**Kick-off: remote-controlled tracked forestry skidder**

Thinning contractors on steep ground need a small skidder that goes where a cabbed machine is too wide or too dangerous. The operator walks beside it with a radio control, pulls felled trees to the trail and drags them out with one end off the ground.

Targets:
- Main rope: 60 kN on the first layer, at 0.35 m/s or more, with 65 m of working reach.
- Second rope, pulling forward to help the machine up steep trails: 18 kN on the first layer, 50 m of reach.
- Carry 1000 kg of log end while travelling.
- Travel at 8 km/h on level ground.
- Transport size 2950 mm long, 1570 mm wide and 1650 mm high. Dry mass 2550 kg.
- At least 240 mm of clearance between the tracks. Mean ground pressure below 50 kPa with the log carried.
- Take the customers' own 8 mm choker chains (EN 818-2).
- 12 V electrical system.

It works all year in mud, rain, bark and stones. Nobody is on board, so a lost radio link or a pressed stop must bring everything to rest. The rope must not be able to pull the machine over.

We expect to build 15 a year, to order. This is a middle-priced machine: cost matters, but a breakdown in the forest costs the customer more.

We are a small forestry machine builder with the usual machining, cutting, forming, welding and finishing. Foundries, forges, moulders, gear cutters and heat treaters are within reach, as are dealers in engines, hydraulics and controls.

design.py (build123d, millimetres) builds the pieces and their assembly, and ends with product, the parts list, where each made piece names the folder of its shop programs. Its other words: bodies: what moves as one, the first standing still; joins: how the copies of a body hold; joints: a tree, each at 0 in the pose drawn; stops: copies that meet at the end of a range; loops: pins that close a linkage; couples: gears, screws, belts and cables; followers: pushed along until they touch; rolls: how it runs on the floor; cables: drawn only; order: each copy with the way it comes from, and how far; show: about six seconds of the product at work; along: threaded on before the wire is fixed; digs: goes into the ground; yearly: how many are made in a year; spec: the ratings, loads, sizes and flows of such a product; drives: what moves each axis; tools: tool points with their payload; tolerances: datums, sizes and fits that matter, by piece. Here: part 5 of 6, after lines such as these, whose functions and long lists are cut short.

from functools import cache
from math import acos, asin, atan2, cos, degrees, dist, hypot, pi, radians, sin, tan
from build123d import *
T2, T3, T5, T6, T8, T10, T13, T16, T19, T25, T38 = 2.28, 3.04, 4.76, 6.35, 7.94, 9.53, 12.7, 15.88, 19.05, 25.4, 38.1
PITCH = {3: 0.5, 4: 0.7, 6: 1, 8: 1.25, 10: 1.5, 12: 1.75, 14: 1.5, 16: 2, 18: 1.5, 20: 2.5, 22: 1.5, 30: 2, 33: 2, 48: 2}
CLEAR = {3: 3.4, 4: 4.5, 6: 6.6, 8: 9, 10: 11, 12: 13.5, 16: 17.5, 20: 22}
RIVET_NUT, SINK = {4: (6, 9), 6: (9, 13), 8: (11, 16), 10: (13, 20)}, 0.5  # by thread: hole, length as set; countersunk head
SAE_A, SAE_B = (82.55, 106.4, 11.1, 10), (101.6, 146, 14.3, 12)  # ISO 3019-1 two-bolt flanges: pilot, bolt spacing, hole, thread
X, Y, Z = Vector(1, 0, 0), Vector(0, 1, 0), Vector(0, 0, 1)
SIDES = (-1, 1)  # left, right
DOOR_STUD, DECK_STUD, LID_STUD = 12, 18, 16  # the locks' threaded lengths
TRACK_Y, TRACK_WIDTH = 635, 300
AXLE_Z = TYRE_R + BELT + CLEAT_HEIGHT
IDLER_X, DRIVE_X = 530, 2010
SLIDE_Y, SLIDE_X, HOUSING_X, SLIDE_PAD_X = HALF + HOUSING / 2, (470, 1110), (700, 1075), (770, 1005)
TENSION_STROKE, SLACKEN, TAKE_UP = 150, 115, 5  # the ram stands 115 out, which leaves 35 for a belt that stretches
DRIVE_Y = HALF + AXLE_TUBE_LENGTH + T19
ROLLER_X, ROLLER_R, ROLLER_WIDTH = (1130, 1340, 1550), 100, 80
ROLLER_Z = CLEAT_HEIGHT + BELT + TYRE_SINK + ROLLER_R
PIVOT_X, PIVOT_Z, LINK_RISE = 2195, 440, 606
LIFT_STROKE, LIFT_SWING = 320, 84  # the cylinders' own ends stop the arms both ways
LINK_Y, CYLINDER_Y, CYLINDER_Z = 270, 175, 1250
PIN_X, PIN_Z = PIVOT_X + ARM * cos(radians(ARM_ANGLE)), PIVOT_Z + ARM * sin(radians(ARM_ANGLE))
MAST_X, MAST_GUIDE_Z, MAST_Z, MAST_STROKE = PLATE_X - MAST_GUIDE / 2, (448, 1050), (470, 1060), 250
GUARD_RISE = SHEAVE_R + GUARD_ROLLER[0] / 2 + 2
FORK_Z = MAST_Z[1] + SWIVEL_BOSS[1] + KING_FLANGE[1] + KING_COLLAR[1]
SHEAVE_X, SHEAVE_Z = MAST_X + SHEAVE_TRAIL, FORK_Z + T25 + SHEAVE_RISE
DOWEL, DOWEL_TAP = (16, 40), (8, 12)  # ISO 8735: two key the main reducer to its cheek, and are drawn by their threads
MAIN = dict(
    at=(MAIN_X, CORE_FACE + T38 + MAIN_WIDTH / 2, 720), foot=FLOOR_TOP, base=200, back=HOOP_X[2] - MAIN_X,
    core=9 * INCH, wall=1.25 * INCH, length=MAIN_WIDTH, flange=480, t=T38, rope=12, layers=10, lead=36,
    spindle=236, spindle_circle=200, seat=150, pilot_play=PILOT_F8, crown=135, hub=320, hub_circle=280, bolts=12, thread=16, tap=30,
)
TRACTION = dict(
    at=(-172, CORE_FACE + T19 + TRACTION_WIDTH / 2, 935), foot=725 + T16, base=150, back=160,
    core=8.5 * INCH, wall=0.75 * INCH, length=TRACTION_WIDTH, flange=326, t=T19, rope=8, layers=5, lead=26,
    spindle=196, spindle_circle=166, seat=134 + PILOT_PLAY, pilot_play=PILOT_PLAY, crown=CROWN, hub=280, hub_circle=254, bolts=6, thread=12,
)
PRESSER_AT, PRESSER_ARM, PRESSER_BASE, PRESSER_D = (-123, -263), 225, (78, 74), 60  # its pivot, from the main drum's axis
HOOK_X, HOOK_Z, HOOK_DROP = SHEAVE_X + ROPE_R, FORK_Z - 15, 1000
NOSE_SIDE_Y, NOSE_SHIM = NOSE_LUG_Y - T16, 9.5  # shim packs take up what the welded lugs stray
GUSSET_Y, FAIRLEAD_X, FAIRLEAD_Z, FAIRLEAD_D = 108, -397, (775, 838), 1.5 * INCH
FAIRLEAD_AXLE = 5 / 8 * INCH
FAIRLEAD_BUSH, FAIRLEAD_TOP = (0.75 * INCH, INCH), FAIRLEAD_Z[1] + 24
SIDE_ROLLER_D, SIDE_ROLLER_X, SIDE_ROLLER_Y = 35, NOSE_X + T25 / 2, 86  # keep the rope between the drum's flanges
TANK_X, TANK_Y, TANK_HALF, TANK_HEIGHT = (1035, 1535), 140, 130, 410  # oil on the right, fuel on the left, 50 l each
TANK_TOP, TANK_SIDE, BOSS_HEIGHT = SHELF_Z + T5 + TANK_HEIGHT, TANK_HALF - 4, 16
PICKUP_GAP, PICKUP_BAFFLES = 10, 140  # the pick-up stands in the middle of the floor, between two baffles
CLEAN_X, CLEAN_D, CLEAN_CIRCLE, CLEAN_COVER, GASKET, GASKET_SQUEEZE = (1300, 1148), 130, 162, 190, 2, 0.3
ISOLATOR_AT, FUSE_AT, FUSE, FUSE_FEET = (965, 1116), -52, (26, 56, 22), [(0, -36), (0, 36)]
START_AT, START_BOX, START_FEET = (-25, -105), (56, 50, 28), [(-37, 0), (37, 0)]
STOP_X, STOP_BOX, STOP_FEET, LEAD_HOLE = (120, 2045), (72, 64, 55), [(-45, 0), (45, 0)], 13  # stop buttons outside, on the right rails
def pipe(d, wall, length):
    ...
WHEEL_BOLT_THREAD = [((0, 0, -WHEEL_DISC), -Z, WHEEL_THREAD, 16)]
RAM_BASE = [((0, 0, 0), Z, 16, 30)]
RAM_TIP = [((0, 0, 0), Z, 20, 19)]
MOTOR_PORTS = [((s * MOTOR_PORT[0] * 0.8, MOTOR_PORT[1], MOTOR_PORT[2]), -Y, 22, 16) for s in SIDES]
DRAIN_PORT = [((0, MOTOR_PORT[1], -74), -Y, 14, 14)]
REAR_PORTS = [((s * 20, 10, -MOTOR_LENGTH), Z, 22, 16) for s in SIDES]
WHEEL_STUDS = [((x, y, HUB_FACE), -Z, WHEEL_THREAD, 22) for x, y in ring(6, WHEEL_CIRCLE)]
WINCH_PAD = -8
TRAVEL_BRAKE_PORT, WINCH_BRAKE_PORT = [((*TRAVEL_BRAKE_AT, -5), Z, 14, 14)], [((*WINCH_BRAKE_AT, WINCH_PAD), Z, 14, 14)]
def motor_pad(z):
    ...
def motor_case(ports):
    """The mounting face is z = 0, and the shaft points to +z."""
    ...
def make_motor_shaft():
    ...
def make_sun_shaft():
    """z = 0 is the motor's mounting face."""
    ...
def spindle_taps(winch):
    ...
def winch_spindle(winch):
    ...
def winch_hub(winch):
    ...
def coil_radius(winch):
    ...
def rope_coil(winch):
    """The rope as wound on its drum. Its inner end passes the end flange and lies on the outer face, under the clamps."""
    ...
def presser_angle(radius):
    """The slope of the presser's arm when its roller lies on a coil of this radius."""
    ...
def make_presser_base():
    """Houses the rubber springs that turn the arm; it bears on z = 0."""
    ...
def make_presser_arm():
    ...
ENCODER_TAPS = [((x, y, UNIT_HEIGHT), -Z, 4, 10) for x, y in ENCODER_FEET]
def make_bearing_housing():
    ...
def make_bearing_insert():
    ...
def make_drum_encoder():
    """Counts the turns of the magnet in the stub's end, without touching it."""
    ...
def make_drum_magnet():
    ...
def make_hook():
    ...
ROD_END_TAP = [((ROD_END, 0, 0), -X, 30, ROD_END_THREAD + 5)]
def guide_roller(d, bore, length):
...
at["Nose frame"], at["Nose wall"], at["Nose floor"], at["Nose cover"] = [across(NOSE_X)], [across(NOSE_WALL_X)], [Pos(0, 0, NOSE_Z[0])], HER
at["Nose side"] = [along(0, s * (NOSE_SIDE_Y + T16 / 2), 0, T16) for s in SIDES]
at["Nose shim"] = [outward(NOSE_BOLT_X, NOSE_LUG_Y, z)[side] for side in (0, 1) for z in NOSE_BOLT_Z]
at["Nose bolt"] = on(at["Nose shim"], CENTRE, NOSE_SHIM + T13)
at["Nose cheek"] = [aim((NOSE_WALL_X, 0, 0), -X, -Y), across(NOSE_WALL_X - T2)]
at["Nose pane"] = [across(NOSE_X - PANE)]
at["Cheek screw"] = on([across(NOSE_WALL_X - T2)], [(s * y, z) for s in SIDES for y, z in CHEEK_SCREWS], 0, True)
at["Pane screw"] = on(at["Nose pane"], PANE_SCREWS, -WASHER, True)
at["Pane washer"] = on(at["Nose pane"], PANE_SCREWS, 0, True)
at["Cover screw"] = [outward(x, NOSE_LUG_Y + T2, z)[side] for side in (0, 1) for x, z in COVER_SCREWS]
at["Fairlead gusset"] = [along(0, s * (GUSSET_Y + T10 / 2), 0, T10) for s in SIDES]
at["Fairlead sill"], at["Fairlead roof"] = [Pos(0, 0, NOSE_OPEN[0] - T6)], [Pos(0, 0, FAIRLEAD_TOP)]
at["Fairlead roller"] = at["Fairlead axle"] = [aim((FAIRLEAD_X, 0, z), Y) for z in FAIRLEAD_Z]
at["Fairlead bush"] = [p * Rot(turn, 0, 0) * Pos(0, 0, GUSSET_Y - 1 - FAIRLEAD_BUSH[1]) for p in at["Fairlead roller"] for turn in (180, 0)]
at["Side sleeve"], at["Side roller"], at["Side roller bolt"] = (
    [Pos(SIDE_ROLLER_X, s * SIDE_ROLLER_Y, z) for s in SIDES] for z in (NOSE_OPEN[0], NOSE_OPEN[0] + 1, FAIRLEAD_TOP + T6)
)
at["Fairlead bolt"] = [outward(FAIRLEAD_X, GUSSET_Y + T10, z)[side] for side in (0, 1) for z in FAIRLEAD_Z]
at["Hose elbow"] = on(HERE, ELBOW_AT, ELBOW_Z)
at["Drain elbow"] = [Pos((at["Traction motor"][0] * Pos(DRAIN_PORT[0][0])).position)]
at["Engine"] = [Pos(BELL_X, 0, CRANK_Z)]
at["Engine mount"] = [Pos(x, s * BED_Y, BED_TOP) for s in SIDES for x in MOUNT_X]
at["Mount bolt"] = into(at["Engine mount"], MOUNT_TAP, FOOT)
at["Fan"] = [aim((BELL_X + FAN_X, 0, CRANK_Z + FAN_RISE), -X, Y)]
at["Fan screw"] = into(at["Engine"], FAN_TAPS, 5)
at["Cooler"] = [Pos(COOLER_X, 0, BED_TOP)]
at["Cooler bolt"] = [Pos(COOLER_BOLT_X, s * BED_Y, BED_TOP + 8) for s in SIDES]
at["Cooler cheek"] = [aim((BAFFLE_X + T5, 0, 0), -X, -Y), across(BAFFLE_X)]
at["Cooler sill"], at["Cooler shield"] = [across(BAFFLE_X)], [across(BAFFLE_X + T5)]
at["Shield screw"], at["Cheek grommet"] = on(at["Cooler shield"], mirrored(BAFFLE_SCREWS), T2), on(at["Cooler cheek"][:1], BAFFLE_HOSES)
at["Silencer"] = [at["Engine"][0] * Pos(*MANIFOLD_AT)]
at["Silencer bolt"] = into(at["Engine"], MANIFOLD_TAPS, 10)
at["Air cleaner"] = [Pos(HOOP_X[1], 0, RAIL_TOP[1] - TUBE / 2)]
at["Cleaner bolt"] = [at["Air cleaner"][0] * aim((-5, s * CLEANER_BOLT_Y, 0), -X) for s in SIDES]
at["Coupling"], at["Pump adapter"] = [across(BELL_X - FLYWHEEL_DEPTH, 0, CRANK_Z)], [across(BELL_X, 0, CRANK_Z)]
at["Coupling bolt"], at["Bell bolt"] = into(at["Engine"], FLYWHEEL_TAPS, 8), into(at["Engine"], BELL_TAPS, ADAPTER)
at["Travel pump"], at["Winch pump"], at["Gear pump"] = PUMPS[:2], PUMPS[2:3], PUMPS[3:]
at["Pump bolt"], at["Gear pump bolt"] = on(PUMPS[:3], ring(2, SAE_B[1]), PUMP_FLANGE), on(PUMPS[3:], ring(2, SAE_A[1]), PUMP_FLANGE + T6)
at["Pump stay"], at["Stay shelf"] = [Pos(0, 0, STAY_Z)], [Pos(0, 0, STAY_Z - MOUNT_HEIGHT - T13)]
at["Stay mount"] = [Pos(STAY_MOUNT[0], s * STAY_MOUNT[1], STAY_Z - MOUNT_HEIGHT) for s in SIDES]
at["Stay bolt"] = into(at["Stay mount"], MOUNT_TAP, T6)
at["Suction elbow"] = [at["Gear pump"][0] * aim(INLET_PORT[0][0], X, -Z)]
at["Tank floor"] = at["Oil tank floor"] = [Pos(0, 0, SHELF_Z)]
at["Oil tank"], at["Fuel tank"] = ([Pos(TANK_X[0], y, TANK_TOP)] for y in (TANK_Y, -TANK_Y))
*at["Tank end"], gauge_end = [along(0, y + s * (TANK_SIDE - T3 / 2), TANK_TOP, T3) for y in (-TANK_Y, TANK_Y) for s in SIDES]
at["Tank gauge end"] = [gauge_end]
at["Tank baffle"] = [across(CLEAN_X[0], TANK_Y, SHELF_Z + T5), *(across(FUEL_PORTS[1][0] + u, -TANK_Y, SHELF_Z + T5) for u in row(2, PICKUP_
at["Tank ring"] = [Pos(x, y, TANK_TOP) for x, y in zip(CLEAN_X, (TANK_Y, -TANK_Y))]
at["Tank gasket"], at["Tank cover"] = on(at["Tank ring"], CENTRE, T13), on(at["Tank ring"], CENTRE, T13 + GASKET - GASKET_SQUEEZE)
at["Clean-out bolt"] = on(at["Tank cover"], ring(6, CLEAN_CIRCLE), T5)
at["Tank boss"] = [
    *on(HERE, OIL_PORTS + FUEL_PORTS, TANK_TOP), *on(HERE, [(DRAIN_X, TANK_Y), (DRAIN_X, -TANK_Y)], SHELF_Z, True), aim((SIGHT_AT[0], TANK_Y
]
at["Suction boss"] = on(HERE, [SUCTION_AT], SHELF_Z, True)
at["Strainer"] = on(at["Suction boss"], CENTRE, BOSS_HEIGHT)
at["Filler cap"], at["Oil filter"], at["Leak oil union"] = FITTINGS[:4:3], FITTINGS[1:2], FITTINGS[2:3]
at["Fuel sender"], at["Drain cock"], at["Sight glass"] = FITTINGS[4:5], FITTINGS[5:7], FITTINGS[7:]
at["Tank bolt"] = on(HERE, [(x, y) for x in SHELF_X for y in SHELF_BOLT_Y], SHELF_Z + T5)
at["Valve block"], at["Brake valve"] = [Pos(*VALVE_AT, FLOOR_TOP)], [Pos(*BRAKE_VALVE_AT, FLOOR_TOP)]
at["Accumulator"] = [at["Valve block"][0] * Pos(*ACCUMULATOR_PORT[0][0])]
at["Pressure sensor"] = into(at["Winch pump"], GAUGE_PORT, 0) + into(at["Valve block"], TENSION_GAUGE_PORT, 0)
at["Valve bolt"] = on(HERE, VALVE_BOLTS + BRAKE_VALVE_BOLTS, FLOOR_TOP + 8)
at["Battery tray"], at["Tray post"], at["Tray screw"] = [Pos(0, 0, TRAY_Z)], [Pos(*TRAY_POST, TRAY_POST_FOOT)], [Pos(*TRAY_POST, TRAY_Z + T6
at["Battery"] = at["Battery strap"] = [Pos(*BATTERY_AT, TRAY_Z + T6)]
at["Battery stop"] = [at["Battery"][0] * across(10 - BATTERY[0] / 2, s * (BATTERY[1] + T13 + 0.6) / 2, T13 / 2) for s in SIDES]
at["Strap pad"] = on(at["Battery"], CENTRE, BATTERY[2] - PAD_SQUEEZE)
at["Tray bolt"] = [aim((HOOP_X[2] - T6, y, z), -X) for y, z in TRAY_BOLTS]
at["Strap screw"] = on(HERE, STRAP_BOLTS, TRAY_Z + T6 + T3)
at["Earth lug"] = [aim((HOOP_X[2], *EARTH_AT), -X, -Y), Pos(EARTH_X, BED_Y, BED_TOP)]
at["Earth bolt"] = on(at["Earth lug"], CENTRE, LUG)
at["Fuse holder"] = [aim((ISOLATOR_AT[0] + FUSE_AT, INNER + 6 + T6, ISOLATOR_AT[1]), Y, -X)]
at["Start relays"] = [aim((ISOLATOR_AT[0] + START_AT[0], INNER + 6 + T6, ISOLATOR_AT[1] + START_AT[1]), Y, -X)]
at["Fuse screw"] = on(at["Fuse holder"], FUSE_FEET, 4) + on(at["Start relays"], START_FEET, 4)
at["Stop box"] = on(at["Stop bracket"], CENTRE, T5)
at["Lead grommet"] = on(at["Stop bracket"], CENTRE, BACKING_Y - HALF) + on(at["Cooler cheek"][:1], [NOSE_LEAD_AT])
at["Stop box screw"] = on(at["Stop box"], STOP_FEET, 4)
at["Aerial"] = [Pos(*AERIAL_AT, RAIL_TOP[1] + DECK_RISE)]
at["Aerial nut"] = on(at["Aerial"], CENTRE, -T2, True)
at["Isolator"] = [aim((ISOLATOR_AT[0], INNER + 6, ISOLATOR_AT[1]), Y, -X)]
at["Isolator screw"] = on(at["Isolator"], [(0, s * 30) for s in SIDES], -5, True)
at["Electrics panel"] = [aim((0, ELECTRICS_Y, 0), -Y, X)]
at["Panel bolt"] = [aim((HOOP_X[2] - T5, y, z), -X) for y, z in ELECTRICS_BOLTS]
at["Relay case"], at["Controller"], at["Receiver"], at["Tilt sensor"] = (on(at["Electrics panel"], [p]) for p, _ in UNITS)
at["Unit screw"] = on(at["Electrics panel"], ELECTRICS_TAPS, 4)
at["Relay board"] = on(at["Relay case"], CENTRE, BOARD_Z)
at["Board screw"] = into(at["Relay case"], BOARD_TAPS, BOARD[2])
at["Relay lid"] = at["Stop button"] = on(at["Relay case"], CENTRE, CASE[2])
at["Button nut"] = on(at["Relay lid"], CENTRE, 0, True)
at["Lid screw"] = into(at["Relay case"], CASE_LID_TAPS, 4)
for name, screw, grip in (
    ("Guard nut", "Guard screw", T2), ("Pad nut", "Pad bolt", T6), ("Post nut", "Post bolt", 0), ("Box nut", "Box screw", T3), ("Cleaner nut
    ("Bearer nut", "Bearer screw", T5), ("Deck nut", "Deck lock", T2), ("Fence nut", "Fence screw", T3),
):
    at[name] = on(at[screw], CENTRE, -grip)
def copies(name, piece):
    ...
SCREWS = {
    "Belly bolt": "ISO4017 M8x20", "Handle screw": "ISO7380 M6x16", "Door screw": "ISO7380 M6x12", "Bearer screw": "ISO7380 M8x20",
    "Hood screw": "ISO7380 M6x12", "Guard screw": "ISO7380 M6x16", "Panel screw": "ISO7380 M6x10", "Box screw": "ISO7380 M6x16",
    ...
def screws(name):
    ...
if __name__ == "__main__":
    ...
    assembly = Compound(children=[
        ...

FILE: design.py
        *copies("Traction motor", motor_case(MOTOR_PORTS + DRAIN_PORT)),  # Traction motor
        *copies("Traction shaft", make_motor_shaft()),  # Traction shaft
        *copies("Traction spindle", winch_spindle(TRACTION)),  # Traction spindle
        *copies("Traction sun", make_sun_shaft()),  # Traction sun
        *copies("Traction hub", winch_hub(TRACTION)),  # Traction hub
        *copies("Main rope", rope_coil(MAIN)),  # Main rope
        *copies("Traction rope", rope_coil(TRACTION)),  # Traction rope
        *copies("Bearing housing", make_bearing_housing()),  # Bearing housing
        *copies("Bearing insert", make_bearing_insert()),  # Bearing insert
        *copies("Drum encoder", make_drum_encoder()),  # Drum encoder
        *copies("Drum magnet", make_drum_magnet()),  # Drum magnet
        *copies("Presser base", make_presser_base()),  # Presser base
        *copies("Presser arm", make_presser_arm()),  # Presser arm
        *copies("Presser roller", guide_roller(PRESSER_D, 20.2, 73)),  # Presser roller
        *copies("Hook", make_hook()),  # Hook
        *copies("Hose elbow", hose_elbow(22, 24, 18)),  # Hose elbow
        *copies("Drain elbow", hose_elbow(14, 17, 11)),  # Drain elbow
        *copies("Side roller", guide_roller(SIDE_ROLLER_D, 20.2, FAIRLEAD_TOP - NOSE_OPEN[0] - 2)),  # Side roller
        *copies("Side sleeve", pipe(20, 3.9, FAIRLEAD_TOP - NOSE_OPEN[0])),  # Side sleeve
        *copies("Side roller bolt", fastener("ISO4762 M12x130")),  # Side roller bolt
        *copies("Fairlead bush", pipe(FAIRLEAD_BUSH[0], (FAIRLEAD_BUSH[0] - FAIRLEAD_AXLE - 0.08) / 2, FAIRLEAD_BUSH[1])),  # Fairlead bush
        *copies("Nose shim", pipe(40, (40 - CLEAR[16]) / 2, NOSE_SHIM)),  # Nose shim
        *copies("Engine", make_engine()),  # Engine
        *copies("Fan", make_fan()),  # Fan
        *copies("Engine mount", make_engine_mount()),  # Engine mount
        *copies("Stay mount", make_engine_mount()),  # Stay mount
        *copies("Cooler", make_cooler()),  # Cooler
        *copies("Silencer", make_silencer()),  # Silencer
        *copies("Air cleaner", make_air_cleaner()),  # Air cleaner
        *copies("Coupling", make_coupling()),  # Coupling
        *copies("Pump adapter", make_pump_adapter()),  # Pump adapter
        *copies("Travel pump", piston_pump(SAE_B)),  # Travel pump
        *copies("Winch pump", piston_pump(SAE_A, GAUGE_PORT)),  # Winch pump
        *copies("Gear pump", make_gear_pump()),  # Gear pump
        *copies("Suction elbow", make_suction_elbow()),  # Suction elbow
        *copies("Strainer", make_strainer()),  # Strainer
        *copies("Filler cap", tank_fitting(70, 45, 20)),  # Filler cap
        *copies("Oil filter", tank_fitting(90, 75, 330)),  # Oil filter
        *copies("Fuel sender", tank_fitting(56, 40, BOSS_HEIGHT + TANK_HEIGHT - PICKUP_GAP)),  # Fuel sender
        *copies("Leak oil union", tank_fitting(30, 45, 250)),  # Leak oil union
        *copies("Drain cock", tank_fitting(36, 50, 15)),  # Drain cock
        *copies("Sight glass", tank_fitting(40, 16, 15)),  # Sight glass
        *copies("Tank gasket", clean_out(GASKET, CLEAR[8])),  # Tank gasket
        *copies("Valve block", make_valve_block()),  # Valve block
        *copies("Brake valve", make_brake_valve()),  # Brake valve
        *copies("Accumulator", make_accumulator()),  # Accumulator
        *copies("Battery", make_battery()),  # Battery
        *copies("Strap pad", make_strap_pad()),  # Strap pad
        *copies("Isolator", make_isolator()),  # Isolator
        *copies("Fuse holder", boxed(FUSE, FUSE_FEET)),  # Fuse holder
        *copies("Start relays", boxed(START_BOX, START_FEET)),  # Start relays
        *copies("Earth lug", make_earth_lug()),  # Earth lug
        *copies("Relay case", make_relay_case()),  # Relay case
        *copies("Relay lid", make_relay_lid()),  # Relay lid
        *copies("Stop button", make_stop_button()),  # Stop button
        *copies("Button nut", pipe(30, 4, 6)),  # Button nut
        *copies("Stop box", make_stop_box()),  # Stop box
        *copies("Controller", make_controller()),  # Controller
        *copies("Receiver", make_receiver()),  # Receiver
        *copies("Aerial", make_aerial()),  # Aerial
        *copies("Aerial nut", pipe(26, 5, 8)),  # Aerial nut
        *copies("Tilt sensor", boxed(TILT, TILT_FEET)),  # Tilt sensor
        *copies("Arm sensor", boxed(TILT, TILT_FEET)),  # Arm sensor
        *copies("Pressure sensor", make_pressure_sensor()),  # Pressure sensor
        *copies("Handle", make_handle()),  # Handle
        *copies("Door lock", lock(DOOR_STUD)),  # Door lock
        *copies("Deck lock", lock(DECK_STUD)),  # Deck lock
        *copies("Lid lock", lock(LID_STUD)),  # Lid lock
        *copies("Lid catch", make_lid_catch()),  # Lid catch
        *copies("Door peg", make_door_peg()),  # Door peg
        *copies("Port plug", make_port_plug()),  # Port plug
        *copies("Hose grommet", grommet(9, T13)),  # Hose grommet
        *copies("Wall grommet", grommet(14, T19)),  # Wall grommet
        *copies("Cheek grommet", grommet(19, T5)),  # Cheek grommet
        *copies("Lead grommet", grommet(7, T5, LEAD_HOLE)),  # Lead grommet
        *copies("Sensor grommet", grommet(5, T19, LEAD_HOLE)),  # Sensor grommet
        *copies("Grease nipple", make_grease_nipple()),  # Grease nipple
        *copies("Guard nut", rivet_nut(6)),  # Guard nut
        *copies("Pad nut", rivet_nut(10)),  # Pad nut
        *copies("Post nut", rivet_nut(10)),  # Post nut
        *copies("Box nut", rivet_nut(6)),  # Box nut
        *copies("Cleaner nut", rivet_nut(8)),  # Cleaner nut
        *copies("Bearer nut", rivet_nut(8)),  # Bearer nut
        *copies("Deck nut", rivet_nut(8)),  # Deck nut
        *copies("Fence nut", rivet_nut(4)),  # Fence nut
        *copies("Pane washer", make_washer()),  # Pane washer
        *screws("Belly bolt"),  # Belly bolt
        *screws("Handle screw"),  # Handle screw
        *screws("Door screw"),  # Door screw
        *screws("Bearer screw"),  # Bearer screw
        *screws("Hood screw"),  # Hood screw
        *screws("Guard screw"),  # Guard screw
        *screws("Panel screw"),  # Panel screw
        *screws("Box screw"),  # Box screw
        *screws("Cleat bolt"),  # Cleat bolt
        *screws("Hub bolt"),  # Hub bolt
        *screws("Spindle bolt"),  # Spindle bolt
        *screws("Roller bolt"),  # Roller bolt
        *screws("Roller nut"),  # Roller nut
        *screws("Ram bolt"),  # Ram bolt
        *screws("Rope guard bolt"),  # Rope guard bolt
        *screws("Rope guard nut"),  # Rope guard nut
        *screws("Pin bolt"),  # Pin bolt
        *screws("King bolt"),  # King bolt
        *screws("Housing bolt"),  # Housing bolt
        *screws("Drum bolt"),  # Drum bolt
        *screws("Cheek bolt"),  # Cheek bolt
        *screws("Main drum bolt with thread lock"),  # Main drum bolt with thread lock
        *screws("Main cheek bolt with thread lock"),  # Main cheek bolt with thread lock
        *screws("Motor screw"),  # Motor screw
        *screws("Nose bolt"),  # Nose bolt
        *screws("Cheek screw"),  # Cheek screw
        *screws("Pane screw"),  # Pane screw
        *screws("Cover screw"),  # Cover screw
        *screws("Fairlead bolt"),  # Fairlead bolt
        *screws("Mount bolt"),  # Mount bolt
        *screws("Fan screw"),  # Fan screw
        *screws("Cooler bolt"),  # Cooler bolt
        *screws("Silencer bolt"),  # Silencer bolt
        *screws("Cleaner bolt"),  # Cleaner bolt
        *screws("Coupling bolt"),  # Coupling bolt
        *screws("Bell bolt"),  # Bell bolt
        *screws("Pump bolt"),  # Pump bolt
        *screws("Tank bolt"),  # Tank bolt
        *screws("Pad bolt"),  # Pad bolt
        *screws("Post bolt"),  # Post bolt
        *screws("Valve bolt"),  # Valve bolt
        *screws("Strap screw"),  # Strap screw
        *screws("Tray bolt"),  # Tray bolt
        *screws("Earth bolt"),  # Earth bolt
        *screws("Fuse screw"),  # Fuse screw
        *screws("Isolator screw"),  # Isolator screw
        *screws("Panel bolt"),  # Panel bolt
        *screws("Unit screw"),  # Unit screw
        *screws("Board screw"),  # Board screw
        *screws("Fence screw"),  # Fence screw
        *screws("Lid screw"),  # Lid screw
        *screws("Rail screw"),  # Rail screw
        *screws("Catch screw"),  # Catch screw
        *screws("Mast bolt"),  # Mast bolt
        *screws("Presser bolt"),  # Presser bolt
        *screws("Shield screw"),  # Shield screw
        *screws("Gear pump bolt"),  # Gear pump bolt
        *screws("Stay bolt"),  # Stay bolt
        *screws("Clean-out bolt"),  # Clean-out bolt
        *screws("Tray screw"),  # Tray screw
        *screws("Stop box screw"),  # Stop box screw
        *screws("Stub bolt"),  # Stub bolt
        *screws("Clamp bolt"),  # Clamp bolt
        *screws("Encoder screw"),  # Encoder screw
        *screws("Arm sensor screw"),  # Arm sensor screw
        *screws("Rib bolt"),  # Rib bolt
    ])

# ================================================================ the product
S355, S235, DC01, C45 = "structural steel S355", "mild steel S235", "steel DC01", "steel C45"
WEAR, ALLOY, FREE_CUTTING, STAINLESS = "wear steel 450 HB", "alloy steel 42CrMo4", "free-cutting steel 11SMnPb30", "stainless steel 304"
ALUMINIUM, BRONZE, ACRYLIC, ACETAL, FR4 = "aluminium 5052-H32", "phosphor bronze", "acrylic", "acetal (POM)", "FR4"
GREY, YELLOW, DARK, BLACK, BLUE, RED = "#5c626e paint", "#f4d20c paint", "#30333a paint", "black paint", "#2d4f7c paint", "#c0281e paint"
ZINC, STEEL, CHROME, BRIGHT, RAW = "zinc steel", "steel", "chrome", "aluminium", "blackened steel"
RUBBER, PLASTIC, CASE_GREY, SMOKED, GREEN = "black rubber", "black plastic", "light grey plastic", "#565c94 plastic", "green plastic"
RED_PLASTIC, TINNED = "#c0281e plastic", "tinned copper"
BOUGHT_IN = {RUBBER: "rubber", BRIGHT: "aluminium A380", PLASTIC: "PA6-GF30", RED_PLASTIC: "PA6-GF30", CASE_GREY: "PC", TINNED: "copper", BRONZE: BRONZE}


def made(folder, material, finish):
    return {"folder": folder, "material": material, "finish": finish}


def bought(name, finish, grams, tapped=()):
    return {"bought": name, "finish": finish, "material": BOUGHT_IN.get(finish, C45), "grams": grams, "threads": list(tapped)}


def threads(holes, male=False):
    return [{"male": male, "d": d, "pitch": PITCH[d], "from": mouth, "to": Vector(mouth) + Vector(way) * depth} for mouth, way, d, depth in holes]


PIECES = {
    "Hull side": made("hull_side", S355, GREY),
    "Floor": made("floor", S355, GREY),
    "Belly cover": made("belly_cover", S355, GREY),
    "Towing eye": made("towing_eye", S355, GREY),
    "Side guard": made("side_guard", S355, GREY),
    "Bulkhead": made("bulkhead", S355, GREY),
    "Axle stringer": made("axle_stringer", S355, GREY),
    "Rear wall": made("rear_wall", S355, GREY),
    "Front wall": made("front_wall", S355, GREY),
    "Front post": made("front_post", S355, GREY),
    "Middle post": made("middle_post", S355, GREY),
    "Rear post": made("rear_post", S355, GREY),
    "Post pad": made("post_pad", S355, GREY),
    "Hoop bar": made("hoop_bar", S355, GREY),
    "Hoop cap": made("hoop_cap", S355, GREY),
    "Cross tube": made("cross_tube", S355, GREY),
    "Cleaner beam": made("cleaner_beam", S355, GREY),
    "Front ledge": made("front_ledge", S355, GREY),
    "Ledge strip": made("ledge_strip", S355, GREY),
    "Front rail": made("front_rail", S355, GREY),
    "Rear rail": made("rear_rail", S355, GREY),
    "Front backing": made("front_backing", S355, GREY),
    "Rear backing": made("rear_backing", S355, GREY),
    "Front stop backing": made("front_stop_backing", S355, GREY),
    "Rear stop backing": made("rear_stop_backing", S355, GREY),
    "Stop bracket": made("stop_bracket", S355, GREY),
    "Front door head": made("front_door_head", S355, GREY),
    "Rear door head": made("rear_door_head", S355, GREY),
    "Door tab": made("door_tab", S355, GREY),
    "Hood side": made("hood_side", S355, GREY),
    "Hood ledge": made("hood_ledge", S355, GREY),
    "Hood batten": made("hood_batten", S355, GREY),
    "Nose lug": made("nose_lug", S355, GREY),
    "Engine bed": made("engine_bed", S355, GREY),
    "Bed plate": made("bed_plate", S355, GREY),
    "Bed cap": made("bed_cap", S355, GREY),
    "Cooler cheek": made("cooler_cheek", S355, GREY),
    "Cooler sill": made("cooler_sill", S355, GREY),
    "Stay shelf": made("stay_shelf", S355, GREY),
    "Tray post": made("tray_post", S355, GREY),
    "Battery stop": made("battery_stop", S355, GREY),
    "Isolator bracket": made("isolator_bracket", S355, GREY),
    "Tank bearer": made("tank_bearer", S235, GREY),
    "Deck bearer": made("deck_bearer", S235, GREY),
    "Electrics panel": made("electrics_panel", S235, GREY),
    "Battery tray": made("battery_tray", S235, GREY),
    "Battery strap": made("battery_strap", S235, GREY),
    "Pump stay": made("pump_stay", S235, GREY),
    "Front door": made("front_door", DC01, YELLOW),
    "Rear door": made("rear_door", DC01, YELLOW),
    "Front deck": made("front_deck", DC01, YELLOW),
    "Rear deck": made("rear_deck", DC01, YELLOW),
    "Hood": made("hood", DC01, YELLOW),
    "Guard": made("guard", DC01, YELLOW),
    "Front panel": made("front_panel", DC01, YELLOW),
    "Nose cheek": made("nose_cheek", DC01, YELLOW),
    "Nose cover": made("nose_cover", DC01, YELLOW),
    "Grille": made("grille", DC01, DARK),
    "Cooler shield": made("cooler_shield", DC01, DARK),
    "Box floor": made("box_floor", ALUMINIUM, BRIGHT),
    "Box side": made("box_side", ALUMINIUM, BRIGHT),
    "Box end": made("box_end", ALUMINIUM, BRIGHT),
    "Box bar": made("box_bar", ALUMINIUM, BRIGHT),
    "Box lid": made("box_lid", ALUMINIUM, BRIGHT),
    "Deck fence": made("deck_fence", ALUMINIUM, BRIGHT),
    "Cleat": made("cleat", WEAR, RAW),
    "Guide horn": made("guide_horn", S355, RAW),
    "Slide housing": made("slide_housing", S355, GREY),
    "Slide pad": made("slide_pad", ACETAL, PLASTIC),
    "Slide shim": made("slide_shim", STAINLESS, STEEL),
    "Idler slide": made("idler_slide", S355, GREY),
    "Slide lid": made("slide_lid", S355, GREY),
    "Slide foot": made("slide_foot", S355, GREY),
    "Ram anchor": made("ram_anchor", S355, GREY),
    "Stub axle": made("stub_axle", ALLOY, GREY),
    "Idler hub": made("idler_hub", C45, DARK),
    "Hub cap": made("hub_cap", FREE_CUTTING, DARK),
    "Hub keeper": made("hub_keeper", S355, ZINC),
    "Pin keeper": made("keeper", S355, ZINC),
    "King keeper": made("king_keeper", S355, ZINC),
    "Guard sleeve": made("guard_sleeve", S235, ZINC),
    "Axle tube": made("axle_tube", S355, GREY),
    "Axle flange": made("axle_flange", S355, GREY),
    "Track beam": made("track_beam", S355, GREY),
    "Beam cap": made("beam_cap", S355, GREY),
    "Outrigger": made("outrigger", S355, GREY),
    "Roller hanger": made("roller_hanger", S355, GREY),
    "Pivot rib": made("pivot_rib", S355, GREY),
    "Plate rib": made("plate_rib", S355, GREY),
    "Cylinder lug": made("cylinder_lug", S355, GREY),
    "Lift arm": made("lift_arm", S355, GREY),
    "Arm tube": made("arm_tube", S355, GREY),
    "Butt plate": made("butt_plate", S355, GREY),
    "Plate beam": made("plate_beam", S355, GREY),
    "Plate beam cap": made("plate_beam_cap", S355, GREY),
    "Chain rack": made("chain_rack", WEAR, GREY),
    "Rack gusset": made("rack_gusset", S355, GREY),
    "Roller guard": made("roller_guard", S355, GREY),
    "Mast guide": made("mast_guide", S355, GREY),
    "Guide shoe": made("guide_shoe", S355, GREY),
    "Guide collar": made("guide_collar", S355, GREY),
    "Mast": made("mast", S355, GREY),
    "Mast pad": made("wear_pad", ACETAL, PLASTIC),
    "Mast head": made("mast_head", S355, GREY),
    "Swivel boss": made("swivel_boss", S355, GREY),
    "Ram seat": made("ram_seat", S355, GREY),
    "Fork base": made("fork_base", S355, GREY),
    "Fork cheek": made("fork_cheek", S355, GREY),
    "Fork web": made("fork_web", S355, GREY),
    "Fork roof": made("fork_roof", S355, GREY),
    "Blade": made("blade", WEAR, GREY),
    "Link rod": made("link_rod", C45, ZINC),
    "Sheave": made("sheave", C45, ZINC),
    "Arm bush": made("bush", BRONZE, BRONZE),
    "King bush": made("king_bush", BRONZE, BRONZE),
    "King sleeve": made("king_sleeve", BRONZE, BRONZE),
    "King pin": made("king_pin", ALLOY, GREY),
    "Big pin": made("big_pin", ALLOY, ZINC),
    "Small pin": made("small_pin", ALLOY, ZINC),
    "Sheave pin": made("sheave_pin", ALLOY, ZINC),
    "Main drive cheek": made("main_drive_cheek", S355, GREY),
    "Main bearing cheek": made("main_bearing_cheek", S355, GREY),
    "Main drive flange": made("main_drive_flange", S355, GREY),
    "Main end flange": made("main_end_flange", S355, GREY),
    "Main core": made("main_core", S355, GREY),
    "Main clamp": made("main_clamp", S355, RAW),
    "Traction drive cheek": made("traction_drive_cheek", S355, GREY),
    "Traction bearing cheek": made("traction_bearing_cheek", S355, GREY),
    "Traction drive flange": made("traction_drive_flange", S355, GREY),
    "Traction end flange": made("traction_end_flange", S355, GREY),
    "Traction core": made("traction_core", S355, GREY),
    "Traction clamp": made("traction_clamp", S355, RAW),
    "Drum stub": made("drum_stub", ALLOY, RAW),
    "Nose frame": made("nose_frame", S355, GREY),
    "Nose floor": made("nose_floor", S355, GREY),
    "Nose side": made("nose_side", S355, GREY),
    "Nose wall": made("nose_wall", S355, GREY),
    "Fairlead gusset": made("fairlead_gusset", S355, GREY),
    "Fairlead sill": made("fairlead_sill", S355, GREY),
    "Fairlead roof": made("fairlead_roof", S355, GREY),
    "Fairlead roller": made("fairlead_roller", C45, GREY),
    "Fairlead axle": made("fairlead_axle", C45, ZINC),
    "Nose pane": made("nose_pane", ACRYLIC, SMOKED),
    "Tank floor": made("tank_floor", S235, GREY),
    "Oil tank floor": made("oil_tank_floor", S235, GREY),
    "Oil tank": made("oil_tank", S235, GREY),
    "Fuel tank": made("fuel_tank", S235, GREY),
    "Tank end": made("tank_end", S235, GREY),
    "Tank gauge end": made("tank_gauge_end", S235, GREY),
    "Tank baffle": made("tank_baffle", S235, GREY),
    "Tank boss": made("tank_boss", S235, GREY),
    "Suction boss": made("suction_boss", S235, GREY),
    "Tank ring": made("tank_ring", S235, GREY),
    "Tank cover": made("tank_cover", S235, ZINC),
    "Relay board": made("relay_board", FR4, GREEN),
    "Belt": bought("endless fabric-reinforced rubber belt 300 x 12, punched", RUBBER, 21000),
    "Tyre": bought("wheel with solid tyre 7.00-12 for 2900 kg, on rim 5.00S-12, 6 x 205", RUBBER, 44000),
    "Rim": bought("wheel with solid tyre 7.00-12 for 2900 kg, on rim 5.00S-12, 6 x 205", BLACK, 14000),
    "Wheel bolt": bought("wheel bolt M18 x 1.5 x 26 with cone seat, 10.9", ZINC, 112, threads(WHEEL_BOLT_THREAD, True)),
    "Track roller": bought("steel track roller 200 x 80 with sealed roller bearings, 25 kN", DARK, 10500),
    "Roller sleeve": bought("steel track roller 200 x 80 with sealed roller bearings, 25 kN", STEEL, 550),
    "Bearing cone": bought("taper roller bearing 32010", STEEL, 250),
    "Bearing cup": bought("taper roller bearing 32010", STEEL, 130),
    "Hub seal": bought("shaft seal 60 x 80 x 10 NBR", RUBBER, 40),
    "Hub shim": bought("shim pack 13 x 45, leaves of 0.05 to 0.5", STEEL, 11),
    "Mast shim": bought("stainless shim pack 20.5 x 60, leaves of 0.1 to 1", STEEL, 39),
    "Tension barrel": bought("single-acting hydraulic cylinder 50/28 x 150 with load-holding check valve, 140 bar relief and bleed screw", BLACK, 3600, threads(RAM_BASE)),
    "Tension rod": bought("single-acting hydraulic cylinder 50/28 x 150 with load-holding check valve, 140 bar relief and bleed screw", CHROME, 1850, threads(RAM_TIP, True)),
    "Mast barrel": bought("hydraulic cylinder 63/35 x 250 with load-holding valve", BLACK, 5400, threads(RAM_BASE)),
    "Pilot pipe": bought("hydraulic cylinder 63/35 x 250 with load-holding valve", ZINC, 300),
    "Mast rod": bought("hydraulic cylinder 63/35 x 250 with load-holding valve", CHROME, 3600, threads(RAM_TIP, True)),
    "Lift barrel": bought("hydraulic cylinder 80/40 x 320, 607 closed, with load-holding valve", BLACK, 10000),
    "Lift rod": bought("hydraulic cylinder 80/40 x 320, 607 closed, with load-holding valve", CHROME, 6800),
    "Rod end": bought("ball rod end 30, female M30 x 2", ZINC, 1000, threads(ROD_END_TAP)),
    "Sheave bearing": bought("sealed full-complement sheave bearing SL04 5008, 40 x 68 x 38", STEEL, 240),
    "Sheave race": bought("sealed full-complement sheave bearing SL04 5008, 40 x 68 x 38", STEEL, 310),
    "Throat roller": bought("hardened rope guide roller 60 x 205 with bronze bushes on a sleeve", ZINC, 2500),
    "Throat sleeve": bought("hardened rope guide roller 60 x 205 with bronze bushes on a sleeve", STEEL, 1500),
    "Throat bolt": bought("hexagon bolt ISO 4014 M20 x 240, 10.9", ZINC, 650, threads([((0, 0, -175), -Z, 20, 65)], True)),
    "Guard roller": bought("hardened rope guide roller 52 x 36 with bronze bush 3/4 inch", ZINC, 510),
    "Travel motor": bought("hydraulic piston motor 32 cm3, 350 bar, SAE A, rear ports, with speed pickup", BLACK, 7500, threads(REAR_PORTS)),
    "Travel shaft": bought("hydraulic piston motor 32 cm3, 350 bar, SAE A, rear ports, with speed pickup", STEEL, 2000),
    "Travel spindle": bought("planetary wheel reducer 20:1, 4 kNm, with spring-applied brake", DARK, 20000, threads(motor_pad(-5) + TRAVEL_BRAKE_PORT)),
    "Travel sun": bought("planetary wheel reducer 20:1, 4 kNm, with spring-applied brake", STEEL, 1500),
    "Travel hub": bought("planetary wheel reducer 20:1, 4 kNm, with spring-applied brake", DARK, 19000, threads(WHEEL_STUDS)),
    "Main motor": bought("hydraulic piston motor 56 cm3, 350 bar, SAE A", BLACK, 8000, threads(MOTOR_PORTS)),
    "Main shaft": bought("hydraulic piston motor 56 cm3, 350 bar, SAE A", STEEL, 2500),
    "Main spindle": bought("planetary winch reducer 30:1, 8 kNm, with spring-applied brake", DARK, 16000, threads(spindle_taps(MAIN) + motor_pad(WINCH_PAD) + WINCH_BRAKE_PORT)),
    "Main sun": bought("planetary winch reducer 30:1, 8 kNm, with spring-applied brake", STEEL, 1500),
    "Main hub": bought("planetary winch reducer 30:1, 8 kNm, with spring-applied brake", DARK, 21000),
    "Spindle dowel": bought("hardened dowel pin ISO 8735, 16 m6 x 40, with pulling thread and air flat", STEEL, 57, threads(stud(*DOWEL_TAP))),

    "Traction motor": bought("hydraulic orbital motor 160 cm3, 180 bar, SAE A, with brake valve", BLACK, 6500, threads(MOTOR_PORTS + DRAIN_PORT)),
    "Traction shaft": bought("hydraulic orbital motor 160 cm3, 180 bar, SAE A, with brake valve", STEEL, 1500),
    "Traction spindle": bought("planetary winch reducer 6:1, 3 kNm, with spring-applied brake", DARK, 13000, threads(spindle_taps(TRACTION) + motor_pad(WINCH_PAD) + WINCH_BRAKE_PORT)),
    "Traction sun": bought("planetary winch reducer 6:1, 3 kNm, with spring-applied brake", STEEL, 1500),
    "Traction hub": bought("planetary winch reducer 6:1, 3 kNm, with spring-applied brake", DARK, 14000),
    "Main rope": bought("steel wire rope 12 mm, 80 m", STEEL, 50000),
    "Traction rope": bought("steel wire rope 8 mm, 60 m", STEEL, 16500),
    "Bearing housing": bought("flanged spherical roller bearing unit 50", DARK, 2600, threads(ENCODER_TAPS)),
    "Bearing insert": bought("flanged spherical roller bearing unit 50", STEEL, 650),
    "Drum encoder": bought("contactless multiturn encoder 12 V, CAN, in a bearing cap", PLASTIC, 180),
    "Drum magnet": bought("magnet screw M12 x 16 for a contactless encoder", STEEL, 30, threads(stud(12, 16), True)),
    "Presser base": bought("rope presser: rubber torsion spring 38 with arm 225 and roller 60 x 73", DARK, 1900, threads(RAM_BASE)),
    "Presser arm": bought("rope presser: rubber torsion spring 38 with arm 225 and roller 60 x 73", DARK, 1200),
    "Presser roller": bought("rope presser: rubber torsion spring 38 with arm 225 and roller 60 x 73", ZINC, 1400),
    "Hook": bought("forged eye hook 6.7 t, grade 10", RED, 1600),
    "Hose elbow": bought("long 45 degree hose elbow M22 x 1.5", ZINC, 350, threads(stud(22, 14), True)),
    "Drain elbow": bought("long 45 degree hose elbow M14 x 1.5", ZINC, 130, threads(stud(14, 14), True)),
    "Side roller": bought("hardened rope guide roller 35 x 105 with bronze bushes on a sleeve", ZINC, 520),
    "Side sleeve": bought("hardened rope guide roller 35 x 105 with bronze bushes on a sleeve", STEEL, 165),
    "Side roller bolt": bought("socket head screw ISO 4762 M12 x 130, 10.9", ZINC, 130, threads([((0, 0, -94), -Z, 12, 36)], True)),
    "Fairlead bush": bought("oil-filled bronze bush 5/8 x 3/4 x 1 inch", BRONZE, 16),
    "Nose shim": bought("shim pack 17.5 x 40, leaves of 0.2 to 3", ZINC, 75),
    "Engine": bought(
        "diesel engine, 4 cylinders, 2.4 l, 36 kW at 2700 rpm, SAE 5, with starter, glow plugs and alternator", BLUE, 205000,
        threads(BELL_TAPS + FLYWHEEL_TAPS + FAN_TAPS + MANIFOLD_TAPS),
    ),
    "Fan": bought("engine fan 380, 7 blades", PLASTIC, 700),
    "Engine mount": bought("rubber mount 60 x 55, M12", RUBBER, 400, threads(MOUNT_TAP) + threads(MOUNT_STUD, True)),
    "Stay mount": bought("rubber mount 60 x 55, M12", RUBBER, 400, threads(MOUNT_TAP) + threads(MOUNT_STUD, True)),
    "Cooler": bought("combined water and oil cooler 500 x 590 with cowl", BLACK, 28000),
    "Silencer": bought("silencer 130 x 370 with spark arrester and side outlet", BLACK, 4900),
    "Air cleaner": bought("cyclone air cleaner 150 with bracket", PLASTIC, 2200),
    "Coupling": bought("flexible flywheel coupling SAE 7.5", DARK, 3500),
    "Pump adapter": bought("pump flange SAE 5 to SAE B", DARK, 11500, threads(ADAPTER_TAPS)),
    "Travel pump": bought("variable axial-piston pump 18 cm3, closed loop, 12 V proportional, SAE B", BLACK, 14000, threads(pump_pad(SAE_B))),
    "Winch pump": bought("variable axial-piston pump 28 cm3, closed loop, 12 V proportional, SAE B", BLACK, 17000, threads(pump_pad(SAE_A) + GAUGE_PORT)),
    "Gear pump": bought("tandem gear pump 11 + 16 cm3, SAE A, common inlet", BRIGHT, 5500, threads(INLET_PORT)),
    "Suction elbow": bought("adjustable hose elbow M33 x 2 for suction hose 38", ZINC, 650, threads(PORT_THREAD, True)),
    "Strainer": bought("screw-in suction strainer M48 x 2, 150 um, 100 l/min, hose tail 38", ZINC, 700, threads(stud(48, 14), True)),
    "Filler cap": bought("filler and breather cap M33 x 2", PLASTIC, 150, threads(PORT_THREAD, True)),
    "Oil filter": bought("tank-top return filter M33 x 2, 10 um, with bypass", BRIGHT, 1600, threads(PORT_THREAD, True)),
    "Fuel sender": bought("fuel pick-up with level sender M33 x 2", BRIGHT, 450, threads(PORT_THREAD, True)),
    "Leak oil union": bought("union M33 x 2 with dip pipe, for hose 19", ZINC, 550, threads(PORT_THREAD, True)),
    "Drain cock": bought("drain cock M33 x 2 with cap", ZINC, 380, threads(PORT_THREAD, True)),
    "Sight glass": bought("oil sight glass M33 x 2", BRIGHT, 70, threads(PORT_THREAD, True)),
    "Tank gasket": {**bought("flat gasket NBR 130 x 190 x 2, six holes", RUBBER, 40), "material": "rubber NBR"},
    "Valve block": bought(
        "sectional hydraulic valve, 4 sections, 12 V, 50 l/min, with relief and check valves, the last section behind a 90 bar reducing valve", DARK, 18500,
        threads(ACCUMULATOR_PORT + TENSION_GAUGE_PORT),
    ),
    "Brake valve": bought("brake release block, two 3/2 solenoid valves 12 V, drained when off", BRIGHT, 2400),
    "Accumulator": bought("diaphragm accumulator 0.3 l, M22 x 1.5", BLACK, 1700, threads(stud(22, 14), True)),
    "Battery": bought("starter battery 12 V 90 Ah, case L5", PLASTIC, 23000),
    "Strap pad": bought("self-adhesive rubber strip 40 x 3", RUBBER, 45),
    "Isolator": bought("battery isolator switch 12 V 250 A", RED_PLASTIC, 200),
    "Fuse holder": bought("MIDI fuse holder with 20 A fuse", PLASTIC, 45),
    "Start relays": bought("sealed box with start and glow relays 12 V 70 A and their fuses", PLASTIC, 140),
    "Earth lug": bought("tube cable lug 50 mm2, M10", TINNED, 25),
    "Relay case": bought("sealed enclosure 150 x 150 x 80 with six glands", CASE_GREY, 380, threads(CASE_LID_TAPS + BOARD_TAPS)),
    "Relay lid": bought("lid with gasket for sealed enclosure 150 x 150", CASE_GREY, 110),
    "Stop button": bought("emergency stop button 22 mm, 2 NC, 12 V 6 A", RED_PLASTIC, 70, threads(BUTTON_THREAD, True)),
    "Button nut": bought("ring nut M22 x 1.5", PLASTIC, 3, threads(BUTTON_NUT)),
    "Stop box": bought("emergency stop button in sealed box with rear gland, 2 NC, 12 V 6 A", RED_PLASTIC, 230),
    "Controller": bought("mobile machine controller 12 V, CAN, 24 PWM outputs of 2.5 A", BRIGHT, 1200),
    "Receiver": bought("radio remote receiver 12 V, CAN, with two stop contacts and aerial socket", PLASTIC, 600),
    "Aerial": bought("whip aerial 433 MHz with spring foot, M16, and coaxial plug", PLASTIC, 110, threads(stud(16, 18), True)),
    "Aerial nut": bought("ring nut M16", ZINC, 20, threads([((0, 0, 0), Z, 16, 8)])),
    "Tilt sensor": bought("two-axis tilt sensor 12 V, CAN", PLASTIC, 90),
    "Arm sensor": bought("two-axis tilt sensor 12 V, CAN", PLASTIC, 90),
    "Pressure sensor": bought("pressure sensor 400 bar, M14 x 1.5, 12 V, 4 to 20 mA", STEEL, 110, threads(stud(14, 12), True)),
    "Handle": bought("bridge handle 140, M6", PLASTIC, 70, threads(HANDLE_TAPS)),
    "Door lock": bought("screw lock M8 x 12 with square socket", BLACK, 30, threads(stud(8, DOOR_STUD), True)),
    "Deck lock": bought("screw lock M8 x 18 with square socket", BLACK, 30, threads(stud(8, DECK_STUD), True)),
    "Lid lock": bought("screw lock M8 x 16 with square socket", BLACK, 30, threads(stud(8, LID_STUD), True)),
    "Lid catch": bought("spring catch for a lid, two holes 22 apart", PLASTIC, 15),
    "Door peg": bought("keyhole stud M6, shoulder 8", ZINC, 6, threads(stud(6, 9), True)),
    "Port plug": bought("blind rubber grommet 76", RUBBER, 35),
    "Hose grommet": bought("rubber grommet 30 x 9", RUBBER, 15),
    "Wall grommet": bought("rubber grommet 30 x 14", RUBBER, 18),
    "Cheek grommet": bought("rubber grommet 30 x 19", RUBBER, 8),
    "Lead grommet": bought("rubber grommet 13 x 7", RUBBER, 2),
    "Sensor grommet": bought("rubber grommet 13 x 5", RUBBER, 4),
    "Grease nipple": bought("grease nipple DIN 71412 C, M10 x 1.5", ZINC, 12, threads(stud(10, 8), True)),
    "Guard nut": bought("steel rivet nut M6, small countersunk head", ZINC, 4, threads(stud(6, RIVET_NUT[6][1]))),
    "Pad nut": bought("steel rivet nut M10, small countersunk head", ZINC, 9, threads(stud(10, RIVET_NUT[10][1]))),
    "Post nut": bought("steel rivet nut M10, small countersunk head", ZINC, 9, threads(stud(10, RIVET_NUT[10][1]))),
    "Box nut": bought("steel rivet nut M6, small countersunk head", ZINC, 4, threads(stud(6, RIVET_NUT[6][1]))),
    "Cleaner nut": bought("steel rivet nut M8, small countersunk head", ZINC, 6, threads(stud(8, RIVET_NUT[8][1]))),
    "Bearer nut": bought("steel rivet nut M8, small countersunk head", ZINC, 6, threads(stud(8, RIVET_NUT[8][1]))),
    "Deck nut": bought("steel rivet nut M8, small countersunk head", ZINC, 6, threads(stud(8, RIVET_NUT[8][1]))),
    "Fence nut": bought("steel rivet nut M4, small countersunk head", ZINC, 1, threads(stud(4, RIVET_NUT[4][1]))),
    "Pane washer": bought("ISO7089 M6", ZINC, 1),
    **{name: {"bought": size} for name, size in SCREWS.items()},
}


def every(*names):
    """All copies of these pieces."""
    return [f"{name}-{k + 1}" for name in names for k in range(len(at[name]))]


def half(side, *names):
    """The first (0) or second (1) half of the copies: left and right, or main and traction winch."""
    return [copy for name in names for k, copy in enumerate(every(name)) if 2 * k // len(at[name]) == side]


def some(name, *numbers):
    return [f"{name}-{k}" for k in numbers]


def shared(how, a, b):
    """Each copy of one list joined to its share of the other."""
    count = max(len(a), len(b))
    return [[a[k * len(a) // count], b[k * len(b) // count], how] for k in range(count)]


def joined(how, name, *others):
    return [pair for other in others for pair in shared(how, every(name), every(other))]


def welded(name, *others):
    return joined("weld", name, *others)


def seams(first, second):
    return [[a, b, "weld"] for a in first for b in second]


def pins(*numbers):
    """Pins with their keepers and bolts; the big ones come first, and have grease nipples."""
    names, greased = every("Big pin", "Sheave pin", "Small pin"), len(every("Big pin", "Sheave pin"))
    return [copy for k in numbers for copy in (names[k - 1], f"Pin keeper-{k}", f"Pin bolt-{k}", *[f"Grease nipple-{k}"] * (k <= greased))]


# ---------------------------------------------------------------- bodies and joints
def hinge(name, base, point, axis=Y, **more):
    return {"name": name, "type": "hinge", "on": base, "moves": name, "at": point, "axis": axis, **more}


def slide(name, base, point, axis, travel):
    return {"name": name, "type": "slide", "on": base, "moves": name, "at": point, "axis": axis, "range": travel}


def reducer(name, drive, ratio, k):
    return {"follows": f"{drive} motor", "drive": drive, "ratio": ratio, "between": [f"{name} sun-{k}", f"{name} hub-{k}"], "unit": True}


bodies = {
    "hull": ["Floor-1"],
    "lift": every("Lift arm", "Arm tube", "Arm bush", "Arm sensor", "Arm sensor screw") + some("Cylinder lug", 5, 6, 7, 8) + pins(12, 13),
    "butt plate": every(
        "Butt plate", "Blade", "Plate beam", "Plate beam cap", "Chain rack", "Rack gusset", "Plate rib", "Rib bolt", "Roller guard",
        "Mast guide", "Guide shoe", "Guide collar", "Mast shim", "Mast pad", "Ram seat", "Mast barrel", "Pilot pipe", "Mast bolt",
    ) + pins(3, 4, 8, 9),
    "roller height": every("Mast", "Mast head", "Mast rod", "Swivel boss", "King bush", "King sleeve") + ["Grease nipple-6"],
    "swivel": every(
        "Fork base", "Fork cheek", "Fork web", "Fork roof", "Throat sleeve", "Throat bolt", "Rope guard bolt", "Rope guard nut", "Guard sleeve", "Sheave race",
        "King pin", "King keeper", "King bolt",
    ) + pins(5),
    "sheave": every("Sheave", "Sheave bearing"),
    "guard roller": ["Guard roller-1"],
    "presser": ["Presser arm-1"],
    "presser roller": ["Presser roller-1"],
    "hook": ["Hook-1"],
}

joints = [
    hinge("lift", "hull", (PIVOT_X, 0, PIVOT_Z), -Y, range=[-LIFT_SWING, 0]),
    hinge("butt plate", "lift", (PIN_X, 0, PIN_Z)),
    slide("roller height", "butt plate", (MAST_X, 0, MAST_GUIDE_Z[1]), Z, [0, MAST_STROKE]),
    # The fork itself turns all round at any height; the hook, while it hangs wound in, passes the plate only with the mast up
    hinge("swivel", "roller height", (MAST_X, 0, FORK_Z), Z, after={"roller height": MAST_STROKE}),
    hinge("sheave", "swivel", (SHEAVE_X, 0, SHEAVE_Z)),
    hinge("guard roller", "swivel", (SHEAVE_X, 0, SHEAVE_Z + GUARD_RISE)),
    hinge("presser", "hull", at["Presser arm"][0].position, -Y, range=[0, round(presser_angle(MAIN["core"] / 2 + MAIN["rope"]) - presser_angle(coil_radius(MAIN)))]),
    hinge("presser roller", "presser", at["Presser roller"][0].position),
    {"name": "hook", "type": "cord", "on": "swivel", "moves": "hook", "at": (HOOK_X, 0, FORK_Z), "axis": -Z, "range": [0, HOOK_DROP]},
]
loops, wheels = [], []
stops = [{"joint": "lift", "at": end, "between": [f"Lift rod-{k}", f"Lift barrel-{k}"]} for end in (-LIFT_SWING, 0) for k in (1, 2)]
followers = [{"joint": "presser", "between": ["Presser roller-1", "Main rope-1"], "toward": 1}]
# The ratio is that of the outer layer; the traction rope is wound in, with its eye at the fairlead, and has no joint
couples = [{"follows": "hook", "drive": "main winch", "ratio": radians(coil_radius(MAIN)), "drum": "Main rope-1"}]
# Two 80/40 cylinders at 180 bar pull 136 kN on a lever of 150 mm at least; the mast's 63 ram pushes 56 kN.
# Their valves hold 300 bar: 34 kN m and 93 kN, against 30 kN m and 72 kN from the rope at its full pull.
drives = [
    {"joint": "lift", "by": ["Lift barrel-1", "Lift rod-1"], "rated": 18000, "peak": 20000, "speed": 17, "brake": True},
    {"joint": "roller height", "by": ["Mast barrel-1", "Mast rod-1"], "rated": 48000, "peak": 56000, "speed": 50, "brake": True},
]
for side, (s, hand) in enumerate(zip(SIDES, ("left", "right"))):
    k, wheel, idler = side + 1, f"{hand} drive", f"{hand} idler"
    bodies.update({
        wheel: [f"Tyre-{k + 2}", f"Rim-{k + 2}", f"Travel hub-{k}", *every("Wheel bolt")[6 * k + 6:6 * k + 12]],
        f"{wheel} motor": half(side, "Travel shaft", "Travel sun"),
        f"{hand} tension": half(side, "Idler slide", "Slide lid", "Slide foot", "Stub axle", "Tension rod", "Bearing cone", "Hub shim", "Hub keeper", "Hub bolt"),
        idler: [f"Tyre-{k}", f"Rim-{k}", *every("Wheel bolt")[6 * side:6 * k], *half(side, "Idler hub", "Bearing cup", "Hub seal", "Hub cap")],
        f"{hand} link": half(side, "Link rod", "Rod end"),
        f"{hand} barrel": [f"Lift barrel-{k}"],
        f"{hand} rod": [f"Lift rod-{k}"],
        f"{hand} throat": [f"Throat roller-{k}"],
        f"{hand} fairlead": [f"Side roller-{k}"],
    })
    joints += [
        hinge(wheel, "hull", (DRIVE_X, s * TRACK_Y, AXLE_Z), -Y),
        hinge(f"{wheel} motor", "hull", (DRIVE_X, s * DRIVE_Y, AXLE_Z), -Y),
        # A new belt stops the idler; the ram goes on by 30 more as the belt stretches
        slide(f"{hand} tension", "hull", (HOUSING_X[0], s * SLIDE_Y, AXLE_Z), -X, [-SLACKEN, TAKE_UP]),
        hinge(idler, f"{hand} tension", (IDLER_X, s * TRACK_Y, AXLE_Z), -Y),
        hinge(f"{hand} link", "hull", (PIVOT_X, s * LINK_Y, PIVOT_Z + LINK_RISE)),
        hinge(f"{hand} barrel", "hull", (PIVOT_X, s * CYLINDER_Y, CYLINDER_Z)),
        slide(f"{hand} rod", f"{hand} barrel", ROD_PIN + Y * s * CYLINDER_Y, CYLINDER_WAY, [0, LIFT_STROKE]),
        hinge(f"{hand} throat", "swivel", at["Throat roller"][side].position, Z),
        hinge(f"{hand} fairlead", "hull", at["Side roller"][side].position, Z),
    ]
    loops += [
        {"between": [f"{hand} link", "butt plate"], "at": (PIN_X, s * LINK_Y, PIN_Z + LINK_RISE), "axis": Y},
        {"between": [f"{hand} rod", "lift"], "at": ROD_PIN + Y * s * CYLINDER_Y, "axis": Y},
    ]
    couples += [reducer("Travel", wheel, -20, k), {"follows": idler, "drive": wheel, "between": [f"Tyre-{k}", f"Tyre-{k + 2}"], "belt": f"Belt-{k}"}]
    # 32 cm3 at 350 bar give 178 N m, through 20:1; 8 km/h are 390 degrees a second.
    # The reducing valve sets the tensioner to 17.5 kN (90 bar): at a friction of 0.3 the tyre then grips with 14 kN, and it drives with 10
    # at most; the controller caps that to spare the rear tyre.
    drives += [
        {"joint": wheel, "by": [f"Travel motor-{k}", f"Travel shaft-{k}"], "rated": 2600, "peak": 3300, "speed": 390, "brake": True},
        {"joint": f"{hand} tension", "by": [f"Tension barrel-{k}", f"Tension rod-{k}"], "rated": 17500, "peak": 17500, "speed": 10, "brake": True},
    ]
    wheels.append([wheel, f"Tyre-{k + 2}"])
    for n, x in enumerate(ROLLER_X):
        roller = f"{hand} roller {n + 1}"
        bodies[roller] = [half(side, "Track roller")[n]]
        joints.append(hinge(roller, "hull", (x, s * TRACK_Y, ROLLER_Z), -Y))
# The main drum pulls 60 kN on its first layer, up to 15 degrees off the machine's axis; the traction drum pulls 18 kN.
# Five turns always stay on a drum; at a friction of 0.1 they leave a twenty-third of the pull, 2.6 kN at most, to its clamps.
# The main winch's 56 cm3 motor needs 308 bar for 60 kN; its pump's relief valves open at 312 bar, which keeps the peak at 61 kN.
for side, (name, ratio, torque, peak, speed) in enumerate((("Main", -30, 7250, 7350, 200), ("Traction", -6, 2100, 2205, 230))):
    drum = f"{name.lower()} winch"
    bodies[drum] = every(*(f"{name} {piece}" for piece in ("hub", "drive flange", "core", "end flange", "rope", "clamp")))
    bodies[drum] += half(side, "Drum stub", "Stub bolt", "Clamp bolt", "Drum magnet", "Bearing insert") + every(MOUNT_BOLTS[name][0])
    bodies[f"{drum} motor"] = every(f"{name} shaft", f"{name} sun")
    joints += [hinge(body, "hull", WINCHES[name]["at"]) for body in (drum, f"{drum} motor")]
    couples.append(reducer(name, drum, ratio, 1))
    drives.append({"joint": drum, "by": [f"{name} motor-1", f"{name} shaft-1"], "rated": torque, "peak": peak, "speed": speed, "brake": True})
for k, (name, z) in enumerate(zip(("lower fairlead", "upper fairlead"), FAIRLEAD_Z)):
    bodies[name] = half(k, "Fairlead roller", "Fairlead bush")
    joints.append(hinge(name, "hull", (FAIRLEAD_X, 0, z)))

# ---------------------------------------------------------------- joins: MAG welds, stitched along strips; TIG on the tool box and tanks
OIL_ENDS, FUEL_ENDS, FUEL_BAFFLES = ["Tank end-3", "Tank gauge end-1"], some("Tank end", 1, 2), some("Tank baffle", 2, 3)
joins = [
    *welded("Hull side", "Floor", "Rear wall", "Front post", "Middle post", "Rear post", "Door tab", "Side guard", "Cooler cheek"),
    *welded("Hull side", "Slide housing", "Ram anchor", "Outrigger", "Axle tube", "Axle stringer"),
    *welded("Floor", "Rear wall", "Towing eye", "Engine bed", "Main drive cheek", "Main bearing cheek", "Bulkhead", "Cooler cheek", "Cooler sill"),
    *welded("Front post", "Front wall", "Front ledge", "Front rail", "Nose lug"),
    *welded("Hoop bar", "Hoop cap"), *welded("Engine bed", "Bed plate", "Bed cap"), *welded("Front ledge", "Ledge strip"), *welded("Battery tray", "Battery stop"),
    *welded("Hood side", "Hood ledge", "Hood batten"), *welded("Engine bed", "Cooler sill"), *welded("Rear wall", "Axle stringer"),
    *(seam for k, end in enumerate(("Front", "Rear"), 1) for seam in (
        *shared("weld", every(f"{end} rail"), every(f"{end} backing", f"{end} stop backing")), *seams(half(1, f"{end} rail"), [f"Stop bracket-{k}"]),
    )),
    *seams(["Bulkhead-2"], every("Axle stringer", "Stay shelf", "Tray post")),
    *shared("weld", some("Outrigger", 1, 3), every("Slide housing")), *shared("weld", some("Outrigger", 2, 4), every("Ram anchor")),
    *welded("Rear wall", "Pivot rib", "Main drive cheek", "Main bearing cheek"), *welded("Axle tube", "Axle flange"),
    *welded("Track beam", "Outrigger", "Beam cap", "Roller hanger"),
    *seams(every("Hull side"), every("Tank bearer", "Bulkhead")),
    *seams(every("Front post"), ["Hoop bar-1", "Cross tube-1"]),
    *seams(every("Middle post"), ["Hoop bar-2", "Cleaner beam-1"]),
    *seams(every("Rear post"), ["Hoop bar-3", "Cross tube-2", "Rear wall-1"]),
    *seams(["Rear wall-1"], some("Cylinder lug", 1, 2, 3, 4)),
    ["Middle post-2", "Isolator bracket-1", "weld"], ["Cross tube-1", "Front wall-1", "weld"], ["Cross tube-2", "Rear wall-1", "weld"],
    *(seam for side in (0, 1) for seam in (
        *seams(half(side, "Middle post", "Rear post"), half(side, "Rear rail")),
        *seams(half(side, "Middle post"), half(side, "Front rail", "Hood side")),
        *seams(half(side, "Front rail")[1:], half(side, "Front door head")),
        *seams(half(side, "Rear rail")[1:], half(side, "Rear door head")),
    )),
    *welded("Idler slide", "Slide lid", "Slide foot", "Stub axle"),
    *welded("Arm tube", "Lift arm"), *seams(["Arm tube-1"], some("Cylinder lug", 5, 6, 7, 8)),
    *welded("Butt plate", "Blade", "Plate beam", "Rack gusset", "Plate rib", "Roller guard", "Mast guide", "Ram seat"), *welded("Chain rack", "Rack gusset"),
    *welded("Plate beam", "Plate beam cap"), *welded("Mast guide", "Ram seat", "Guide shoe", "Guide collar"), *welded("Butt plate", "Guide collar"),
    *welded("Mast head", "Mast", "Swivel boss"),
    *welded("Fork base", "Fork cheek", "Fork web", "King pin"), *welded("Fork roof", "Fork cheek", "Fork web"), *welded("Fork cheek", "Fork web"),
    *(seam for name in WINCHES for seam in welded(f"{name} core", f"{name} drive flange", f"{name} end flange")),
    *welded("Nose floor", "Nose side", "Nose wall", "Traction drive cheek", "Traction bearing cheek"),
    *welded("Nose frame", "Nose side", "Nose floor", "Fairlead sill"), *welded("Fairlead gusset", "Nose wall", "Fairlead sill", "Fairlead roof"),
    *seams(["Oil tank floor-1"], ["Oil tank-1", *OIL_ENDS, "Tank boss-6", "Suction boss-1", "Tank baffle-1"]),
    *seams(["Tank floor-1"], ["Fuel tank-1", *FUEL_ENDS, "Tank boss-7", *FUEL_BAFFLES]),
    *seams(["Oil tank-1"], OIL_ENDS + half(0, "Tank ring") + some("Tank boss", 1, 2, 3)), ["Tank gauge end-1", "Tank boss-8", "weld"],
    *seams(["Fuel tank-1"], FUEL_ENDS + half(1, "Tank ring") + some("Tank boss", 4, 5)),
    *welded("Box floor", "Box side", "Box end"), *welded("Box bar", "Box side"), *seams(every("Box side"), every("Box end")),
    *joined("press", "Lift arm", "Arm bush"), *joined("press", "Swivel boss", "King bush", "King sleeve"), *joined("press", "Sheave", "Sheave bearing"),
    *joined("press", "Slide housing", "Slide pad"), *joined("press", "Mast guide", "Mast pad"), *joined("press", "Fairlead roller", "Fairlead bush"),
    *joined("press", "Idler hub", "Bearing cup", "Hub seal", "Hub cap"),
    *(join for name in ("Travel", *WINCHES) for join in joined("press", f"{name} sun", f"{name} shaft")),
